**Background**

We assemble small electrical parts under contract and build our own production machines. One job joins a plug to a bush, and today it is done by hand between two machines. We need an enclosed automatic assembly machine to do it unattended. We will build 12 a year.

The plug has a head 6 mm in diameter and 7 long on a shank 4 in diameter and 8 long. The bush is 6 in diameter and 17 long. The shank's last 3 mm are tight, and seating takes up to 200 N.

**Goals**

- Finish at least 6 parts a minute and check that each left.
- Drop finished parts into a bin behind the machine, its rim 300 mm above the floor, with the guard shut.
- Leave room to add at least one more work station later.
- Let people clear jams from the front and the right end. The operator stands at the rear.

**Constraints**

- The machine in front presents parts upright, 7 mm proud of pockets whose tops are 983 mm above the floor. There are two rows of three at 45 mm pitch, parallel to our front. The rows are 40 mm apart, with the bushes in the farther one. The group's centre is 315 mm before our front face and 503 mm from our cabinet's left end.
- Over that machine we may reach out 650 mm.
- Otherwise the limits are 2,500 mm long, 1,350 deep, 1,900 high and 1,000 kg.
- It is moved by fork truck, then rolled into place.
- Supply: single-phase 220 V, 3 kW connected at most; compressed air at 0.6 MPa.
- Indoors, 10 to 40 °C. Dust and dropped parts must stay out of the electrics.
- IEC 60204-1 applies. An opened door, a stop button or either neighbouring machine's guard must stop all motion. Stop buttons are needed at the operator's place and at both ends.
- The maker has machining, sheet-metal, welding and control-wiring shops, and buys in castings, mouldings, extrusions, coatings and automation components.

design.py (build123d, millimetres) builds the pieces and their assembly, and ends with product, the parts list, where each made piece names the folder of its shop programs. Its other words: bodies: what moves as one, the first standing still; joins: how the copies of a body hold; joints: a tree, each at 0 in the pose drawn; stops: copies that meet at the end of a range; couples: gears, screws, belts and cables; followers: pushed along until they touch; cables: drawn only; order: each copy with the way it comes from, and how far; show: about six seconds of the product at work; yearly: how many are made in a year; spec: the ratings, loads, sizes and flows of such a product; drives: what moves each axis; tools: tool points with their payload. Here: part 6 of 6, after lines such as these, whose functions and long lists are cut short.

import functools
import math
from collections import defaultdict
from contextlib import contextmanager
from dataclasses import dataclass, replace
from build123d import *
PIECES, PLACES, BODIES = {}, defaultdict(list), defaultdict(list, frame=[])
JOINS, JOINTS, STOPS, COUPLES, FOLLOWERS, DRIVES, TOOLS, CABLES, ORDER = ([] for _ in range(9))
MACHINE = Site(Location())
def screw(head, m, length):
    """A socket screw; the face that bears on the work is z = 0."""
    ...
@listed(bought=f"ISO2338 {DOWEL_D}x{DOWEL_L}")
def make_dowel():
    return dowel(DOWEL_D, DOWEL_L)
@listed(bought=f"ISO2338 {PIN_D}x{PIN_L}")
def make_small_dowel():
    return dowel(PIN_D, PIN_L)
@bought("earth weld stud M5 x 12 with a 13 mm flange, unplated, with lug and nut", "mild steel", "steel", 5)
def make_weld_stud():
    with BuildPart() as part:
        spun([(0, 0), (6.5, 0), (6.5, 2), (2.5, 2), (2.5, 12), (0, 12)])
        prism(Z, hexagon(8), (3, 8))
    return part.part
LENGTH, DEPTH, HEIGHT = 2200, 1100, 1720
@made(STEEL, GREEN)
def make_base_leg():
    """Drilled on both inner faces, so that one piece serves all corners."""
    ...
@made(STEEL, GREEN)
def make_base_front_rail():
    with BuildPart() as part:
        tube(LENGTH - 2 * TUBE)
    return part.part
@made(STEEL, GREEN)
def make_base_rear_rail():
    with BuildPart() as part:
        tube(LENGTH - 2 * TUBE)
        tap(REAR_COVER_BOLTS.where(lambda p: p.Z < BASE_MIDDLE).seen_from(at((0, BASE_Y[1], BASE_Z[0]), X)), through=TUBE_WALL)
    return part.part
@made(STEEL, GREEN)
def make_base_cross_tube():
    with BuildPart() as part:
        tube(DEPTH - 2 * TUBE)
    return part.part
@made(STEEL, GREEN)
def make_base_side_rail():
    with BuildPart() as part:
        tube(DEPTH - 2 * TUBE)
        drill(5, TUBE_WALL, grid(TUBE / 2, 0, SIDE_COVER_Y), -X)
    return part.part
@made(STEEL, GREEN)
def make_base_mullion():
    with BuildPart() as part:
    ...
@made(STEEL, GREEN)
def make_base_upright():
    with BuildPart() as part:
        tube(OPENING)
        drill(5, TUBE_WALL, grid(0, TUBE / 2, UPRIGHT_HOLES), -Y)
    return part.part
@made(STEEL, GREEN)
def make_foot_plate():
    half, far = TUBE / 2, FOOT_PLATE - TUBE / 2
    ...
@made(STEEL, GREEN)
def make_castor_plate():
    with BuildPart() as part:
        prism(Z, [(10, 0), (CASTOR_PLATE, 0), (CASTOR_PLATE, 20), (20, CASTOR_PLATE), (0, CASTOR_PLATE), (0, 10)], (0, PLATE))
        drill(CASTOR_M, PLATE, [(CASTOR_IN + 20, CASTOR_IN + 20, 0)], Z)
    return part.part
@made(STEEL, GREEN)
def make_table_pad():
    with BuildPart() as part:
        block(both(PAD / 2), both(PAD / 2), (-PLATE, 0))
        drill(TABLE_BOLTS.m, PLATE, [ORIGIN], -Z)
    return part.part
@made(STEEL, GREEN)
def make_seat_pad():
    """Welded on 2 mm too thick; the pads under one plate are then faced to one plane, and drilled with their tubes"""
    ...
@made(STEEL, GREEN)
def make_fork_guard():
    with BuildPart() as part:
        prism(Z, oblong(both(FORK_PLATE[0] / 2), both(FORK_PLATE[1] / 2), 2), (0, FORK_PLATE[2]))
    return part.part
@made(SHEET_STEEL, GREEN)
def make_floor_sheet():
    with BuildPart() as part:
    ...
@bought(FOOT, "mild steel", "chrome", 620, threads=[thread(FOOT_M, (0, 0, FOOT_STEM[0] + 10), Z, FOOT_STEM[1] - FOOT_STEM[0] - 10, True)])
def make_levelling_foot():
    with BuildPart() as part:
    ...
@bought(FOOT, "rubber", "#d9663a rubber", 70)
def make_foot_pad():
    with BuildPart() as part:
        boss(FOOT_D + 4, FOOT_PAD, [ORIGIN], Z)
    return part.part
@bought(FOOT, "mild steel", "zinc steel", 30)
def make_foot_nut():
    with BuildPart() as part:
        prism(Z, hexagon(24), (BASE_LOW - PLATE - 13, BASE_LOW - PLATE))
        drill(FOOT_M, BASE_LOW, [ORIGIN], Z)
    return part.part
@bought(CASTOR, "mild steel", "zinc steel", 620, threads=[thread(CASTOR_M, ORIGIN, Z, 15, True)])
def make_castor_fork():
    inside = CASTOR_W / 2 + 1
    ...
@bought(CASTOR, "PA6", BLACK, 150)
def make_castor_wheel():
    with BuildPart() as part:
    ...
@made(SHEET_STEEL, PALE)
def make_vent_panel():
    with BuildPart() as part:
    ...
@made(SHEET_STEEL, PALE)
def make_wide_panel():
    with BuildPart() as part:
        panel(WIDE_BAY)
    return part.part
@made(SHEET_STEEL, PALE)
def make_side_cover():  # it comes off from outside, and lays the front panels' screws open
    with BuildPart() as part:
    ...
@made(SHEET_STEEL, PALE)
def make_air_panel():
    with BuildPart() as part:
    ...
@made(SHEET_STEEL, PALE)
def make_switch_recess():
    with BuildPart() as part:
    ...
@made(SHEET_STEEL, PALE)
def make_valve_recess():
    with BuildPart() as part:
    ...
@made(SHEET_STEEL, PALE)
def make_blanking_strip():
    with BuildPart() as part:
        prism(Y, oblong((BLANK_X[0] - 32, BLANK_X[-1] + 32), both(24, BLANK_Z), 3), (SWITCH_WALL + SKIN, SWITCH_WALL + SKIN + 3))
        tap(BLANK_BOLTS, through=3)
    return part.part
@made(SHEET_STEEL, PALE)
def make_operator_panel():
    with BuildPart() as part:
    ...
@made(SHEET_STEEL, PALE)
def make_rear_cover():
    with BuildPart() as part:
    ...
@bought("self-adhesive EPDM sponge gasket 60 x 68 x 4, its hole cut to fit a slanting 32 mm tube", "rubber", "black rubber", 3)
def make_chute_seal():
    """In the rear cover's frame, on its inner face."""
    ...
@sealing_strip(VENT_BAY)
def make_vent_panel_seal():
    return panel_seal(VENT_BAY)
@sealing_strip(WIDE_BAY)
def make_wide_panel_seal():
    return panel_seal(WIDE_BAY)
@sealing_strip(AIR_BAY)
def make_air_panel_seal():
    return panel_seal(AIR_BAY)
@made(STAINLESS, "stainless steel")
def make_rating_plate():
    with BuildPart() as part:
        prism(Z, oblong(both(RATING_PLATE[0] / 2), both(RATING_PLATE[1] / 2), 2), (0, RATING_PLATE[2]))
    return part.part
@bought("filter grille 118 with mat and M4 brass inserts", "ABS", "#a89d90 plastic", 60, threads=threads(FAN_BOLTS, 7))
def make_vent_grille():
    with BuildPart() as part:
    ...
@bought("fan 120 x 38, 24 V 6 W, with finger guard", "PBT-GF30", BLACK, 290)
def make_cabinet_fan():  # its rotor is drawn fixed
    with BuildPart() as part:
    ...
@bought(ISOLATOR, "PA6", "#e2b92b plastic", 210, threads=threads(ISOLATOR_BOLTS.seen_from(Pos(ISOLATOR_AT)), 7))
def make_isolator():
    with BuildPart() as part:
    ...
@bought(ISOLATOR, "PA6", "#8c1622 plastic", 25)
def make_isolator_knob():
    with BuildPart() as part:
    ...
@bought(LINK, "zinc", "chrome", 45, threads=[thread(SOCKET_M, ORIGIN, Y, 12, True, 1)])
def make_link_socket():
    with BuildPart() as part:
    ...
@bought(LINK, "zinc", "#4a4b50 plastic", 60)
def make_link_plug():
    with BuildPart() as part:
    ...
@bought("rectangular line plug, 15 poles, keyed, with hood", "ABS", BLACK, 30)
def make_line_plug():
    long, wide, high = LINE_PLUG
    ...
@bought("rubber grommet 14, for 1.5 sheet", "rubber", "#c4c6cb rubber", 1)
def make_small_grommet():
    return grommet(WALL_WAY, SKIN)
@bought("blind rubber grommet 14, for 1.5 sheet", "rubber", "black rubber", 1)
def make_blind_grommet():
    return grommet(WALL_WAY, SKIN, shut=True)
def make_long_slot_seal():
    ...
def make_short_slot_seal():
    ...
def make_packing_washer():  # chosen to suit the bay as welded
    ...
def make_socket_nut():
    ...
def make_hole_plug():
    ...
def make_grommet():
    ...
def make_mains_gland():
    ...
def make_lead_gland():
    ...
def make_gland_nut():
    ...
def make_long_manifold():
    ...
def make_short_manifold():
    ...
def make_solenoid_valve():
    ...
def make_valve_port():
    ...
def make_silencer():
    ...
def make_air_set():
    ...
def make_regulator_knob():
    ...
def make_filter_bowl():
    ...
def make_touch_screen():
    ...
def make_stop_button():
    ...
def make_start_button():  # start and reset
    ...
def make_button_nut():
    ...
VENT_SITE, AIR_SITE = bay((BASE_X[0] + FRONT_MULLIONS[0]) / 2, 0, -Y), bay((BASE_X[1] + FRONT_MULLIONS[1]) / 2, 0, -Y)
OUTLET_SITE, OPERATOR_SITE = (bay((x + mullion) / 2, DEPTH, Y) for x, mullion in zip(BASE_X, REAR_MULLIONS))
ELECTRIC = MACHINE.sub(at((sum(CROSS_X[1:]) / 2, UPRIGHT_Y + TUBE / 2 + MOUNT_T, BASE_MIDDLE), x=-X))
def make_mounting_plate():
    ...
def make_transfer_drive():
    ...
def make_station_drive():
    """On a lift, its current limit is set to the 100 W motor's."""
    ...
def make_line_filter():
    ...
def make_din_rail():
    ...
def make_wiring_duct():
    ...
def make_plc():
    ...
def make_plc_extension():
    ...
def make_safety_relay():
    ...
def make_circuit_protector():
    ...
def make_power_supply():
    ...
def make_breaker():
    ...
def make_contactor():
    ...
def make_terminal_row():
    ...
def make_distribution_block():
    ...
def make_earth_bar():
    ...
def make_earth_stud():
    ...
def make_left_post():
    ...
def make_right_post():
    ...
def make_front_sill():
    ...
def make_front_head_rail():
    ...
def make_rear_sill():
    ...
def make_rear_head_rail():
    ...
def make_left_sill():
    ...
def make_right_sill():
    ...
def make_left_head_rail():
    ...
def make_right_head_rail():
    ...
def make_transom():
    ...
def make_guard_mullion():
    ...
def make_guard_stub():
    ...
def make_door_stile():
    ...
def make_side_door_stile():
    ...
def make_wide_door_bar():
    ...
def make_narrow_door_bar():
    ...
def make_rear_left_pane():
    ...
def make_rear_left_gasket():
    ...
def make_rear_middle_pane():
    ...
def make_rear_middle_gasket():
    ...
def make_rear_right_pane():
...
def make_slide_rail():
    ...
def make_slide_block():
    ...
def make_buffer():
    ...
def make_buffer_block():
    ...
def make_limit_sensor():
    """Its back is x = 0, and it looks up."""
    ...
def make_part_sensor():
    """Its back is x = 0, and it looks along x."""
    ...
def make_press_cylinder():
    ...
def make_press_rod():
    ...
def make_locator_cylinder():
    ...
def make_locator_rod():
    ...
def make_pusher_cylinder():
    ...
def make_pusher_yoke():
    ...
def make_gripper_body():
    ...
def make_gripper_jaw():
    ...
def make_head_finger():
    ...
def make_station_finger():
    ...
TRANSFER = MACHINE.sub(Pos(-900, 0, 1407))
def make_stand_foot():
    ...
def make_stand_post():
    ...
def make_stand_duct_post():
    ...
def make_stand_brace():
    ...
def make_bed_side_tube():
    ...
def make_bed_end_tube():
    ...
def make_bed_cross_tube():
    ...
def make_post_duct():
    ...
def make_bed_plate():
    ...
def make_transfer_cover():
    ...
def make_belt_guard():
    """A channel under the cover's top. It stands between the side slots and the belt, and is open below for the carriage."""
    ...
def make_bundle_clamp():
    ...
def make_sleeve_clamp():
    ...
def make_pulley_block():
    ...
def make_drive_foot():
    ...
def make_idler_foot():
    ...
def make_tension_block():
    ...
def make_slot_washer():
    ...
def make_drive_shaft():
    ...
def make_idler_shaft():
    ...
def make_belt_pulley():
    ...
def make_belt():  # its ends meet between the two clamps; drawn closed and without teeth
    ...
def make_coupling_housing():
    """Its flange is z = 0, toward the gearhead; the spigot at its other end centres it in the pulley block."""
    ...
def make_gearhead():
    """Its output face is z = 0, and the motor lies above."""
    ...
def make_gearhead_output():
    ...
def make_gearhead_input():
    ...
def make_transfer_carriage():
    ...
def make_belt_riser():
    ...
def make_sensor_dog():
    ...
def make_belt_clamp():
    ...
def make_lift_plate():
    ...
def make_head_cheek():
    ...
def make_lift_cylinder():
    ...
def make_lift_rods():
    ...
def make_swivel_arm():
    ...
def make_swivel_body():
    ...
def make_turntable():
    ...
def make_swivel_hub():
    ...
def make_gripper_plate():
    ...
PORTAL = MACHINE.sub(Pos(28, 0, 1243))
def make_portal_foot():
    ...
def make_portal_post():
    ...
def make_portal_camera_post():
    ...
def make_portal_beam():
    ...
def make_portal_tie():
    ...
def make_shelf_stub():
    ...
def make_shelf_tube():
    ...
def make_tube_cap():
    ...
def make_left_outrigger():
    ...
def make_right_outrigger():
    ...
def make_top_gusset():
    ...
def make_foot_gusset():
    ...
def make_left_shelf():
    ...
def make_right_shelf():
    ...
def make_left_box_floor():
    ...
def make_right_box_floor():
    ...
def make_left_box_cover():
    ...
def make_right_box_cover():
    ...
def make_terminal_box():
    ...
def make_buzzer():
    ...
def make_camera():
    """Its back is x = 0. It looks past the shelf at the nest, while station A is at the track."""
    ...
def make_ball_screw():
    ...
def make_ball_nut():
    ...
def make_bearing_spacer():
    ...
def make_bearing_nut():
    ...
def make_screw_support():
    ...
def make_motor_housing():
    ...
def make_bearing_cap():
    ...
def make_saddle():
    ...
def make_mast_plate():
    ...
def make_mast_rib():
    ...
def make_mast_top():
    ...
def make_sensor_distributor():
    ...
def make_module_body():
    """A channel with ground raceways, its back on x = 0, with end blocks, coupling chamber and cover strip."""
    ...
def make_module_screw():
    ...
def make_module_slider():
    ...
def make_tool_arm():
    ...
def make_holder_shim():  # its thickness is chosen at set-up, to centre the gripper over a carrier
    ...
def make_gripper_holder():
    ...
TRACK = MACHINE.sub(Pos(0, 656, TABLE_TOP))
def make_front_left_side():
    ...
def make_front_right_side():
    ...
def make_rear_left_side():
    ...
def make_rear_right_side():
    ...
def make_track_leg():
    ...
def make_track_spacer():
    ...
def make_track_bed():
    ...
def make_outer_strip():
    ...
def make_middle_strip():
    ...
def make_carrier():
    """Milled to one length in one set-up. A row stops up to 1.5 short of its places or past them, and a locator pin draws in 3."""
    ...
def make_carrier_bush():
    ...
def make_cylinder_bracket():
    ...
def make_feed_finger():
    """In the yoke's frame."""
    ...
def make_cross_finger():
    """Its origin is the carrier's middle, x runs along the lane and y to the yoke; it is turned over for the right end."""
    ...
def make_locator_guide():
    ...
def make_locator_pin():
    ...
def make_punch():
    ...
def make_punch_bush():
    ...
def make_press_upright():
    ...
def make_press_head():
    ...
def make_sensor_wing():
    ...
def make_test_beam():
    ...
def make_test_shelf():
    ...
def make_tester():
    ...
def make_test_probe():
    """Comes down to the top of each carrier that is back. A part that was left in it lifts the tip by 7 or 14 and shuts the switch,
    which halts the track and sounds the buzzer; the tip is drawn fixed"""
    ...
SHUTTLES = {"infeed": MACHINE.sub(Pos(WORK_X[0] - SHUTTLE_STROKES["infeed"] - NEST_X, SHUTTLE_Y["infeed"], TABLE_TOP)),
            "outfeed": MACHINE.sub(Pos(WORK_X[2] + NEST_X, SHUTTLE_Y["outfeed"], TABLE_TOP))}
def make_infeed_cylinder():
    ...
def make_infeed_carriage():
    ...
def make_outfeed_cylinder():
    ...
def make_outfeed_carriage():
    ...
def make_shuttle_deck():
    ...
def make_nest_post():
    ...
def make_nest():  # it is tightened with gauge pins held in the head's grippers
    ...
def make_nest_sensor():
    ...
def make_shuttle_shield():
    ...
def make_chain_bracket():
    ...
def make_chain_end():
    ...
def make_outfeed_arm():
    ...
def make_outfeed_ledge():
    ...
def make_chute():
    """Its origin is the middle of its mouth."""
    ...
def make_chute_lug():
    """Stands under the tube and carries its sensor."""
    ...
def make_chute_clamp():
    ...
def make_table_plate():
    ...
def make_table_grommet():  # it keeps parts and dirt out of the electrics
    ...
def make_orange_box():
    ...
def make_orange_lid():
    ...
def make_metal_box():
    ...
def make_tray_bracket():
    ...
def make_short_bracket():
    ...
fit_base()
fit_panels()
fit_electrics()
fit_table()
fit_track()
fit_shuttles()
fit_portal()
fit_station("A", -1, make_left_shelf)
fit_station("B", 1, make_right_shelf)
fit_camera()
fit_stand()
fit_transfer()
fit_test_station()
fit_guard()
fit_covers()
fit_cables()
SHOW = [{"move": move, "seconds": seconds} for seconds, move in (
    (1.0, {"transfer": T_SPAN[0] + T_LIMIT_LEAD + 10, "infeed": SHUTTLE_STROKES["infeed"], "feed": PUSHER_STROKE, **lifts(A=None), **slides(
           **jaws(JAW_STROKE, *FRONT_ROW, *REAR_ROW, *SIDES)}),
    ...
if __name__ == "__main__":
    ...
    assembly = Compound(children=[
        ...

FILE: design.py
        *[place * make_long_slot_seal() for place in PLACES["Long slot seal"]],  # Long slot seal
        *[place * make_short_slot_seal() for place in PLACES["Short slot seal"]],  # Short slot seal
        *[place * make_packing_washer() for place in PLACES["Packing washer"]],  # Packing washer
        *[place * make_socket_nut() for place in PLACES["Socket nut"]],  # Socket nut
        *[place * make_hole_plug() for place in PLACES["Hole plug"]],  # Hole plug
        *[place * make_grommet() for place in PLACES["Grommet"]],  # Grommet
        *[place * make_mains_gland() for place in PLACES["Mains gland"]],  # Mains gland
        *[place * make_lead_gland() for place in PLACES["Lead gland"]],  # Lead gland
        *[place * make_gland_nut() for place in PLACES["Gland nut"]],  # Gland nut
        *[place * make_long_manifold() for place in PLACES["Long manifold"]],  # Long manifold
        *[place * make_short_manifold() for place in PLACES["Short manifold"]],  # Short manifold
        *[place * make_solenoid_valve() for place in PLACES["Solenoid valve"]],  # Solenoid valve
        *[place * make_valve_port() for place in PLACES["Valve port"]],  # Valve port
        *[place * make_silencer() for place in PLACES["Silencer"]],  # Silencer
        *[place * make_air_set() for place in PLACES["Air set"]],  # Air set
        *[place * make_regulator_knob() for place in PLACES["Regulator knob"]],  # Regulator knob
        *[place * make_filter_bowl() for place in PLACES["Filter bowl"]],  # Filter bowl
        *[place * make_touch_screen() for place in PLACES["Touch screen"]],  # Touch screen
        *[place * make_stop_button() for place in PLACES["Stop button"]],  # Stop button
        *[place * make_start_button() for place in PLACES["Start button"]],  # Start button
        *[place * make_button_nut() for place in PLACES["Button nut"]],  # Button nut
        *[place * make_mounting_plate() for place in PLACES["Mounting plate"]],  # Mounting plate
        *[place * make_transfer_drive() for place in PLACES["Transfer drive"]],  # Transfer drive
        *[place * make_station_drive() for place in PLACES["Station drive"]],  # Station drive
        *[place * make_line_filter() for place in PLACES["Line filter"]],  # Line filter
        *[place * make_din_rail() for place in PLACES["Din rail"]],  # Din rail
        *[place * make_wiring_duct() for place in PLACES["Wiring duct"]],  # Wiring duct
        *[place * make_plc() for place in PLACES["Plc"]],  # Plc
        *[place * make_plc_extension() for place in PLACES["Plc extension"]],  # Plc extension
        *[place * make_safety_relay() for place in PLACES["Safety relay"]],  # Safety relay
        *[place * make_circuit_protector() for place in PLACES["Circuit protector"]],  # Circuit protector
        *[place * make_power_supply() for place in PLACES["Power supply"]],  # Power supply
        *[place * make_breaker() for place in PLACES["Breaker"]],  # Breaker
        *[place * make_contactor() for place in PLACES["Contactor"]],  # Contactor
        *[place * make_terminal_row() for place in PLACES["Terminal row"]],  # Terminal row
        *[place * make_distribution_block() for place in PLACES["Distribution block"]],  # Distribution block
        *[place * make_earth_bar() for place in PLACES["Earth bar"]],  # Earth bar
        *[place * make_earth_stud() for place in PLACES["Earth stud"]],  # Earth stud
        *[place * make_left_post() for place in PLACES["Left post"]],  # Left post
        *[place * make_right_post() for place in PLACES["Right post"]],  # Right post
        *[place * make_front_sill() for place in PLACES["Front sill"]],  # Front sill
        *[place * make_front_head_rail() for place in PLACES["Front head rail"]],  # Front head rail
        *[place * make_rear_sill() for place in PLACES["Rear sill"]],  # Rear sill
        *[place * make_rear_head_rail() for place in PLACES["Rear head rail"]],  # Rear head rail
        *[place * make_left_sill() for place in PLACES["Left sill"]],  # Left sill
        *[place * make_right_sill() for place in PLACES["Right sill"]],  # Right sill
        *[place * make_left_head_rail() for place in PLACES["Left head rail"]],  # Left head rail
        *[place * make_right_head_rail() for place in PLACES["Right head rail"]],  # Right head rail
        *[place * make_transom() for place in PLACES["Transom"]],  # Transom
        *[place * make_guard_mullion() for place in PLACES["Guard mullion"]],  # Guard mullion
        *[place * make_guard_stub() for place in PLACES["Guard stub"]],  # Guard stub
        *[place * make_door_stile() for place in PLACES["Door stile"]],  # Door stile
        *[place * make_side_door_stile() for place in PLACES["Side door stile"]],  # Side door stile
        *[place * make_wide_door_bar() for place in PLACES["Wide door bar"]],  # Wide door bar
        *[place * make_narrow_door_bar() for place in PLACES["Narrow door bar"]],  # Narrow door bar
        *[place * make_rear_left_pane() for place in PLACES["Rear left pane"]],  # Rear left pane
        *[place * make_rear_left_gasket() for place in PLACES["Rear left gasket"]],  # Rear left gasket
        *[place * make_rear_middle_pane() for place in PLACES["Rear middle pane"]],  # Rear middle pane
        *[place * make_rear_middle_gasket() for place in PLACES["Rear middle gasket"]],  # Rear middle gasket
        *[place * make_rear_right_pane() for place in PLACES["Rear right pane"]],  # Rear right pane
        *[place * make_rear_right_gasket() for place in PLACES["Rear right gasket"]],  # Rear right gasket
        *[place * make_left_pane() for place in PLACES["Left pane"]],  # Left pane
        *[place * make_left_gasket() for place in PLACES["Left gasket"]],  # Left gasket
        *[place * make_transom_pane() for place in PLACES["Transom pane"]],  # Transom pane
        *[place * make_transom_gasket() for place in PLACES["Transom gasket"]],  # Transom gasket
        *[place * make_vent_pane() for place in PLACES["Vent pane"]],  # Vent pane
        *[place * make_vent_gasket() for place in PLACES["Vent gasket"]],  # Vent gasket
        *[place * make_wide_door_pane() for place in PLACES["Wide door pane"]],  # Wide door pane
        *[place * make_wide_door_gasket() for place in PLACES["Wide door gasket"]],  # Wide door gasket
        *[place * make_narrow_door_pane() for place in PLACES["Narrow door pane"]],  # Narrow door pane
        *[place * make_narrow_door_gasket() for place in PLACES["Narrow door gasket"]],  # Narrow door gasket
        *[place * make_side_door_pane() for place in PLACES["Side door pane"]],  # Side door pane
        *[place * make_side_door_gasket() for place in PLACES["Side door gasket"]],  # Side door gasket
        *[place * make_corner_plate() for place in PLACES["Corner plate"]],  # Corner plate
        *[place * make_roof() for place in PLACES["Roof"]],  # Roof
        *[place * make_door_nut() for place in PLACES["Door nut"]],  # Door nut
        *[place * make_post_nut() for place in PLACES["Post nut"]],  # Post nut
        *[place * make_rail_nut() for place in PLACES["Rail nut"]],  # Rail nut
        *[place * make_earthing_nut() for place in PLACES["Earthing nut"]],  # Earthing nut
        *[place * make_hinge_post_leaf() for place in PLACES["Hinge post leaf"]],  # Hinge post leaf
        *[place * make_hinge_door_leaf() for place in PLACES["Hinge door leaf"]],  # Hinge door leaf
        *[place * make_door_handle() for place in PLACES["Door handle"]],  # Door handle
        *[place * make_door_switch() for place in PLACES["Door switch"]],  # Door switch
        *[place * make_door_striker() for place in PLACES["Door striker"]],  # Door striker
        *[place * make_corner_bracket() for place in PLACES["Corner bracket"]],  # Corner bracket
        *[place * make_transfer_motor() for place in PLACES["Transfer motor"]],  # Transfer motor
        *[place * make_transfer_rotor() for place in PLACES["Transfer rotor"]],  # Transfer rotor
        *[place * make_slide_motor() for place in PLACES["Slide motor"]],  # Slide motor
        *[place * make_slide_rotor() for place in PLACES["Slide rotor"]],  # Slide rotor
        *[place * make_lift_motor() for place in PLACES["Lift motor"]],  # Lift motor
        *[place * make_lift_rotor() for place in PLACES["Lift rotor"]],  # Lift rotor
        *[place * make_transfer_coupling() for place in PLACES["Transfer coupling"]],  # Transfer coupling
        *[place * make_slide_coupling() for place in PLACES["Slide coupling"]],  # Slide coupling
        *[place * make_lift_coupling() for place in PLACES["Lift coupling"]],  # Lift coupling
        *[place * make_inner_ring_12() for place in PLACES["Inner ring 12"]],  # Inner ring 12
        *[place * make_outer_ring_28() for place in PLACES["Outer ring 28"]],  # Outer ring 28
        *[place * make_inner_ring_10() for place in PLACES["Inner ring 10"]],  # Inner ring 10
        *[place * make_outer_ring_26() for place in PLACES["Outer ring 26"]],  # Outer ring 26
        *[place * make_thrust_inner_ring() for place in PLACES["Thrust inner ring"]],  # Thrust inner ring
        *[place * make_thrust_outer_ring() for place in PLACES["Thrust outer ring"]],  # Thrust outer ring
        *[place * make_transfer_rail() for place in PLACES["Transfer rail"]],  # Transfer rail
        *[place * make_transfer_block() for place in PLACES["Transfer block"]],  # Transfer block
        *[place * make_slide_rail() for place in PLACES["Slide rail"]],  # Slide rail
        *[place * make_slide_block() for place in PLACES["Slide block"]],  # Slide block
        *[place * make_buffer() for place in PLACES["Buffer"]],  # Buffer
        *[place * make_buffer_block() for place in PLACES["Buffer block"]],  # Buffer block
        *[place * make_limit_sensor() for place in PLACES["Limit sensor"]],  # Limit sensor
        *[place * make_part_sensor() for place in PLACES["Part sensor"]],  # Part sensor
        *[place * make_press_cylinder() for place in PLACES["Press cylinder"]],  # Press cylinder
        *[place * make_press_rod() for place in PLACES["Press rod"]],  # Press rod
        *[place * make_locator_cylinder() for place in PLACES["Locator cylinder"]],  # Locator cylinder
        *[place * make_locator_rod() for place in PLACES["Locator rod"]],  # Locator rod
        *[place * make_pusher_cylinder() for place in PLACES["Pusher cylinder"]],  # Pusher cylinder
        *[place * make_pusher_yoke() for place in PLACES["Pusher yoke"]],  # Pusher yoke
        *[place * make_gripper_body() for place in PLACES["Gripper body"]],  # Gripper body
        *[place * make_gripper_jaw() for place in PLACES["Gripper jaw"]],  # Gripper jaw
        *[place * make_head_finger() for place in PLACES["Head finger"]],  # Head finger
        *[place * make_station_finger() for place in PLACES["Station finger"]],  # Station finger
        *[place * make_stand_foot() for place in PLACES["Stand foot"]],  # Stand foot
        *[place * make_stand_post() for place in PLACES["Stand post"]],  # Stand post
        *[place * make_stand_duct_post() for place in PLACES["Stand duct post"]],  # Stand duct post
        *[place * make_stand_brace() for place in PLACES["Stand brace"]],  # Stand brace
        *[place * make_bed_side_tube() for place in PLACES["Bed side tube"]],  # Bed side tube
        *[place * make_bed_end_tube() for place in PLACES["Bed end tube"]],  # Bed end tube
        *[place * make_bed_cross_tube() for place in PLACES["Bed cross tube"]],  # Bed cross tube
        *[place * make_post_duct() for place in PLACES["Post duct"]],  # Post duct
        *[place * make_bed_plate() for place in PLACES["Bed plate"]],  # Bed plate
        *[place * make_transfer_cover() for place in PLACES["Transfer cover"]],  # Transfer cover
        *[place * make_belt_guard() for place in PLACES["Belt guard"]],  # Belt guard
        *[place * make_bundle_clamp() for place in PLACES["Bundle clamp"]],  # Bundle clamp
        *[place * make_sleeve_clamp() for place in PLACES["Sleeve clamp"]],  # Sleeve clamp
        *[place * make_pulley_block() for place in PLACES["Pulley block"]],  # Pulley block
        *[place * make_drive_foot() for place in PLACES["Drive foot"]],  # Drive foot
        *[place * make_idler_foot() for place in PLACES["Idler foot"]],  # Idler foot
        *[place * make_tension_block() for place in PLACES["Tension block"]],  # Tension block
        *[place * make_slot_washer() for place in PLACES["Slot washer"]],  # Slot washer
        *[place * make_drive_shaft() for place in PLACES["Drive shaft"]],  # Drive shaft
        *[place * make_idler_shaft() for place in PLACES["Idler shaft"]],  # Idler shaft
        *[place * make_belt_pulley() for place in PLACES["Belt pulley"]],  # Belt pulley
        *[place * make_belt() for place in PLACES["Belt"]],  # Belt
        *[place * make_coupling_housing() for place in PLACES["Coupling housing"]],  # Coupling housing
        *[place * make_gearhead() for place in PLACES["Gearhead"]],  # Gearhead
        *[place * make_gearhead_output() for place in PLACES["Gearhead output"]],  # Gearhead output
        *[place * make_gearhead_input() for place in PLACES["Gearhead input"]],  # Gearhead input
        *[place * make_transfer_carriage() for place in PLACES["Transfer carriage"]],  # Transfer carriage
        *[place * make_belt_riser() for place in PLACES["Belt riser"]],  # Belt riser
        *[place * make_sensor_dog() for place in PLACES["Sensor dog"]],  # Sensor dog
        *[place * make_belt_clamp() for place in PLACES["Belt clamp"]],  # Belt clamp
        *[place * make_lift_plate() for place in PLACES["Lift plate"]],  # Lift plate
        *[place * make_head_cheek() for place in PLACES["Head cheek"]],  # Head cheek
        *[place * make_lift_cylinder() for place in PLACES["Lift cylinder"]],  # Lift cylinder
        *[place * make_lift_rods() for place in PLACES["Lift rods"]],  # Lift rods
        *[place * make_swivel_arm() for place in PLACES["Swivel arm"]],  # Swivel arm
        *[place * make_swivel_body() for place in PLACES["Swivel body"]],  # Swivel body
        *[place * make_turntable() for place in PLACES["Turntable"]],  # Turntable
        *[place * make_swivel_hub() for place in PLACES["Swivel hub"]],  # Swivel hub
        *[place * make_gripper_plate() for place in PLACES["Gripper plate"]],  # Gripper plate
        *[place * make_portal_foot() for place in PLACES["Portal foot"]],  # Portal foot
        *[place * make_portal_post() for place in PLACES["Portal post"]],  # Portal post
        *[place * make_portal_camera_post() for place in PLACES["Portal camera post"]],  # Portal camera post
        *[place * make_portal_beam() for place in PLACES["Portal beam"]],  # Portal beam
        *[place * make_portal_tie() for place in PLACES["Portal tie"]],  # Portal tie
        *[place * make_shelf_stub() for place in PLACES["Shelf stub"]],  # Shelf stub
        *[place * make_shelf_tube() for place in PLACES["Shelf tube"]],  # Shelf tube
        *[place * make_tube_cap() for place in PLACES["Tube cap"]],  # Tube cap
        *[place * make_left_outrigger() for place in PLACES["Left outrigger"]],  # Left outrigger
        *[place * make_right_outrigger() for place in PLACES["Right outrigger"]],  # Right outrigger
        *[place * make_top_gusset() for place in PLACES["Top gusset"]],  # Top gusset
        *[place * make_foot_gusset() for place in PLACES["Foot gusset"]],  # Foot gusset
        *[place * make_left_shelf() for place in PLACES["Left shelf"]],  # Left shelf
        *[place * make_right_shelf() for place in PLACES["Right shelf"]],  # Right shelf
        *[place * make_left_box_floor() for place in PLACES["Left box floor"]],  # Left box floor
        *[place * make_right_box_floor() for place in PLACES["Right box floor"]],  # Right box floor
        *[place * make_left_box_cover() for place in PLACES["Left box cover"]],  # Left box cover
        *[place * make_right_box_cover() for place in PLACES["Right box cover"]],  # Right box cover
        *[place * make_terminal_box() for place in PLACES["Terminal box"]],  # Terminal box
        *[place * make_buzzer() for place in PLACES["Buzzer"]],  # Buzzer
        *[place * make_camera() for place in PLACES["Camera"]],  # Camera
        *[place * make_ball_screw() for place in PLACES["Ball screw"]],  # Ball screw
        *[place * make_ball_nut() for place in PLACES["Ball nut"]],  # Ball nut
        *[place * make_bearing_spacer() for place in PLACES["Bearing spacer"]],  # Bearing spacer
        *[place * make_bearing_nut() for place in PLACES["Bearing nut"]],  # Bearing nut
        *[place * make_screw_support() for place in PLACES["Screw support"]],  # Screw support
        *[place * make_motor_housing() for place in PLACES["Motor housing"]],  # Motor housing
        *[place * make_bearing_cap() for place in PLACES["Bearing cap"]],  # Bearing cap
        *[place * make_saddle() for place in PLACES["Saddle"]],  # Saddle
        *[place * make_mast_plate() for place in PLACES["Mast plate"]],  # Mast plate
        *[place * make_mast_rib() for place in PLACES["Mast rib"]],  # Mast rib
        *[place * make_mast_top() for place in PLACES["Mast top"]],  # Mast top
        *[place * make_sensor_distributor() for place in PLACES["Sensor distributor"]],  # Sensor distributor
        *[place * make_module_body() for place in PLACES["Module body"]],  # Module body
        *[place * make_module_screw() for place in PLACES["Module screw"]],  # Module screw
        *[place * make_module_slider() for place in PLACES["Module slider"]],  # Module slider
        *[place * make_tool_arm() for place in PLACES["Tool arm"]],  # Tool arm
        *[place * make_holder_shim() for place in PLACES["Holder shim"]],  # Holder shim
        *[place * make_gripper_holder() for place in PLACES["Gripper holder"]],  # Gripper holder
        *[place * make_front_left_side() for place in PLACES["Front left side"]],  # Front left side
        *[place * make_front_right_side() for place in PLACES["Front right side"]],  # Front right side
        *[place * make_rear_left_side() for place in PLACES["Rear left side"]],  # Rear left side
        *[place * make_rear_right_side() for place in PLACES["Rear right side"]],  # Rear right side
        *[place * make_track_leg() for place in PLACES["Track leg"]],  # Track leg
        *[place * make_track_spacer() for place in PLACES["Track spacer"]],  # Track spacer
        *[place * make_track_bed() for place in PLACES["Track bed"]],  # Track bed
        *[place * make_outer_strip() for place in PLACES["Outer strip"]],  # Outer strip
        *[place * make_middle_strip() for place in PLACES["Middle strip"]],  # Middle strip
        *[place * make_carrier() for place in PLACES["Carrier"]],  # Carrier
        *[place * make_carrier_bush() for place in PLACES["Carrier bush"]],  # Carrier bush
        *[place * make_cylinder_bracket() for place in PLACES["Cylinder bracket"]],  # Cylinder bracket
        *[place * make_feed_finger() for place in PLACES["Feed finger"]],  # Feed finger
        *[place * make_cross_finger() for place in PLACES["Cross finger"]],  # Cross finger
        *[place * make_locator_guide() for place in PLACES["Locator guide"]],  # Locator guide
        *[place * make_locator_pin() for place in PLACES["Locator pin"]],  # Locator pin
        *[place * make_punch() for place in PLACES["Punch"]],  # Punch
        *[place * make_punch_bush() for place in PLACES["Punch bush"]],  # Punch bush
        *[place * make_press_upright() for place in PLACES["Press upright"]],  # Press upright
        *[place * make_press_head() for place in PLACES["Press head"]],  # Press head
        *[place * make_sensor_wing() for place in PLACES["Sensor wing"]],  # Sensor wing
        *[place * make_test_beam() for place in PLACES["Test beam"]],  # Test beam
        *[place * make_test_shelf() for place in PLACES["Test shelf"]],  # Test shelf
        *[place * make_tester() for place in PLACES["Tester"]],  # Tester
        *[place * make_test_probe() for place in PLACES["Test probe"]],  # Test probe
        *[place * make_infeed_cylinder() for place in PLACES["Infeed cylinder"]],  # Infeed cylinder
        *[place * make_infeed_carriage() for place in PLACES["Infeed carriage"]],  # Infeed carriage
        *[place * make_outfeed_cylinder() for place in PLACES["Outfeed cylinder"]],  # Outfeed cylinder
        *[place * make_outfeed_carriage() for place in PLACES["Outfeed carriage"]],  # Outfeed carriage
        *[place * make_shuttle_deck() for place in PLACES["Shuttle deck"]],  # Shuttle deck
        *[place * make_nest_post() for place in PLACES["Nest post"]],  # Nest post
        *[place * make_nest() for place in PLACES["Nest"]],  # Nest
        *[place * make_nest_sensor() for place in PLACES["Nest sensor"]],  # Nest sensor
        *[place * make_shuttle_shield() for place in PLACES["Shuttle shield"]],  # Shuttle shield
        *[place * make_chain_bracket() for place in PLACES["Chain bracket"]],  # Chain bracket
        *[place * make_chain_end() for place in PLACES["Chain end"]],  # Chain end
        *[place * make_outfeed_arm() for place in PLACES["Outfeed arm"]],  # Outfeed arm
        *[place * make_outfeed_ledge() for place in PLACES["Outfeed ledge"]],  # Outfeed ledge
        *[place * make_chute() for place in PLACES["Chute"]],  # Chute
        *[place * make_chute_lug() for place in PLACES["Chute lug"]],  # Chute lug
        *[place * make_chute_clamp() for place in PLACES["Chute clamp"]],  # Chute clamp
        *[place * make_table_plate() for place in PLACES["Table plate"]],  # Table plate
        *[place * make_table_grommet() for place in PLACES["Table grommet"]],  # Table grommet
        *[place * make_orange_box() for place in PLACES["Orange box"]],  # Orange box
        *[place * make_orange_lid() for place in PLACES["Orange lid"]],  # Orange lid
        *[place * make_metal_box() for place in PLACES["Metal box"]],  # Metal box
        *[place * make_tray_bracket() for place in PLACES["Tray bracket"]],  # Tray bracket
        *[place * make_short_bracket() for place in PLACES["Short bracket"]],  # Short bracket
        *[place * screw("Button", 3, 5) for place in PLACES["Button screw M3x5"]],  # Button screw M3x5
        *[place * screw("Button", 4, 5) for place in PLACES["Button screw M4x5"]],  # Button screw M4x5
        *[place * screw("Button", 4, 6) for place in PLACES["Button screw M4x6"]],  # Button screw M4x6
        *[place * screw("Button", 4, 8) for place in PLACES["Button screw M4x8"]],  # Button screw M4x8
        *[place * screw("Button", 4, 10) for place in PLACES["Button screw M4x10"]],  # Button screw M4x10
        *[place * screw("Button", 4, 12) for place in PLACES["Button screw M4x12"]],  # Button screw M4x12
        *[place * screw("Button", 5, 8) for place in PLACES["Button screw M5x8"]],  # Button screw M5x8
        *[place * screw("Button", 5, 10) for place in PLACES["Button screw M5x10"]],  # Button screw M5x10
        *[place * screw("Button", 6, 35) for place in PLACES["Button screw M6x35"]],  # Button screw M6x35
        *[place * screw("Cap", 3, 8) for place in PLACES["Cap screw M3x8"]],  # Cap screw M3x8
        *[place * screw("Cap", 3, 12) for place in PLACES["Cap screw M3x12"]],  # Cap screw M3x12
        *[place * screw("Cap", 3, 16) for place in PLACES["Cap screw M3x16"]],  # Cap screw M3x16
        *[place * screw("Cap", 3, 20) for place in PLACES["Cap screw M3x20"]],  # Cap screw M3x20
        *[place * screw("Cap", 3, 25) for place in PLACES["Cap screw M3x25"]],  # Cap screw M3x25
        *[place * screw("Cap", 3, 60) for place in PLACES["Cap screw M3x60"]],  # Cap screw M3x60
        *[place * screw("Cap", 4, 6) for place in PLACES["Cap screw M4x6"]],  # Cap screw M4x6
        *[place * screw("Cap", 4, 8) for place in PLACES["Cap screw M4x8"]],  # Cap screw M4x8
        *[place * screw("Cap", 4, 10) for place in PLACES["Cap screw M4x10"]],  # Cap screw M4x10

        *[place * screw("Cap", 4, 12) for place in PLACES["Cap screw M4x12"]],  # Cap screw M4x12
        *[place * screw("Cap", 4, 14) for place in PLACES["Cap screw M4x14"]],  # Cap screw M4x14
        *[place * screw("Cap", 4, 16) for place in PLACES["Cap screw M4x16"]],  # Cap screw M4x16
        *[place * screw("Cap", 4, 18) for place in PLACES["Cap screw M4x18"]],  # Cap screw M4x18
        *[place * screw("Cap", 4, 20) for place in PLACES["Cap screw M4x20"]],  # Cap screw M4x20
        *[place * screw("Cap", 4, 25) for place in PLACES["Cap screw M4x25"]],  # Cap screw M4x25
        *[place * screw("Cap", 4, 45) for place in PLACES["Cap screw M4x45"]],  # Cap screw M4x45
        *[place * screw("Cap", 4, 70) for place in PLACES["Cap screw M4x70"]],  # Cap screw M4x70
        *[place * screw("Cap", 5, 10) for place in PLACES["Cap screw M5x10"]],  # Cap screw M5x10
        *[place * screw("Cap", 5, 14) for place in PLACES["Cap screw M5x14"]],  # Cap screw M5x14
        *[place * screw("Cap", 5, 16) for place in PLACES["Cap screw M5x16"]],  # Cap screw M5x16
        *[place * screw("Cap", 5, 18) for place in PLACES["Cap screw M5x18"]],  # Cap screw M5x18
        *[place * screw("Cap", 5, 20) for place in PLACES["Cap screw M5x20"]],  # Cap screw M5x20
        *[place * screw("Cap", 5, 25) for place in PLACES["Cap screw M5x25"]],  # Cap screw M5x25
        *[place * screw("Cap", 5, 30) for place in PLACES["Cap screw M5x30"]],  # Cap screw M5x30
        *[place * screw("Cap", 5, 40) for place in PLACES["Cap screw M5x40"]],  # Cap screw M5x40
        *[place * screw("Cap", 5, 50) for place in PLACES["Cap screw M5x50"]],  # Cap screw M5x50
        *[place * screw("Cap", 5, 60) for place in PLACES["Cap screw M5x60"]],  # Cap screw M5x60
        *[place * screw("Cap", 6, 16) for place in PLACES["Cap screw M6x16"]],  # Cap screw M6x16
        *[place * screw("Cap", 6, 20) for place in PLACES["Cap screw M6x20"]],  # Cap screw M6x20
        *[place * screw("Cap", 6, 25) for place in PLACES["Cap screw M6x25"]],  # Cap screw M6x25
        *[place * screw("Cap", 6, 30) for place in PLACES["Cap screw M6x30"]],  # Cap screw M6x30
        *[place * screw("Cap", 6, 35) for place in PLACES["Cap screw M6x35"]],  # Cap screw M6x35
        *[place * screw("Cap", 6, 50) for place in PLACES["Cap screw M6x50"]],  # Cap screw M6x50
        *[place * screw("Cap", 8, 25) for place in PLACES["Cap screw M8x25"]],  # Cap screw M8x25
        *[place * screw("Cap", 10, 25) for place in PLACES["Cap screw M10x25"]],  # Cap screw M10x25
        *[place * screw("Countersunk", 5, 20) for place in PLACES["Countersunk screw M5x20"]],  # Countersunk screw M5x20
        *[place * screw("Countersunk", 8, 25) for place in PLACES["Countersunk screw M8x25"]],  # Countersunk screw M8x25
    ])

product = {
    "name": "Enclosed automatic assembly machine",
    "yearly": 12,
    "pieces": PIECES,
    "bodies": BODIES,
    "joins": JOINS,
    "joints": JOINTS,
    "stops": STOPS,
    "couples": COUPLES,
    "followers": FOLLOWERS,
    "drives": DRIVES,
    "tools": TOOLS,
    "cables": CABLES,
    "order": ORDER,
    "show": SHOW,
    "spec": {"size": [None, None, HEIGHT], "grams": 900000, "volts": 220, "watts": 3000},
}
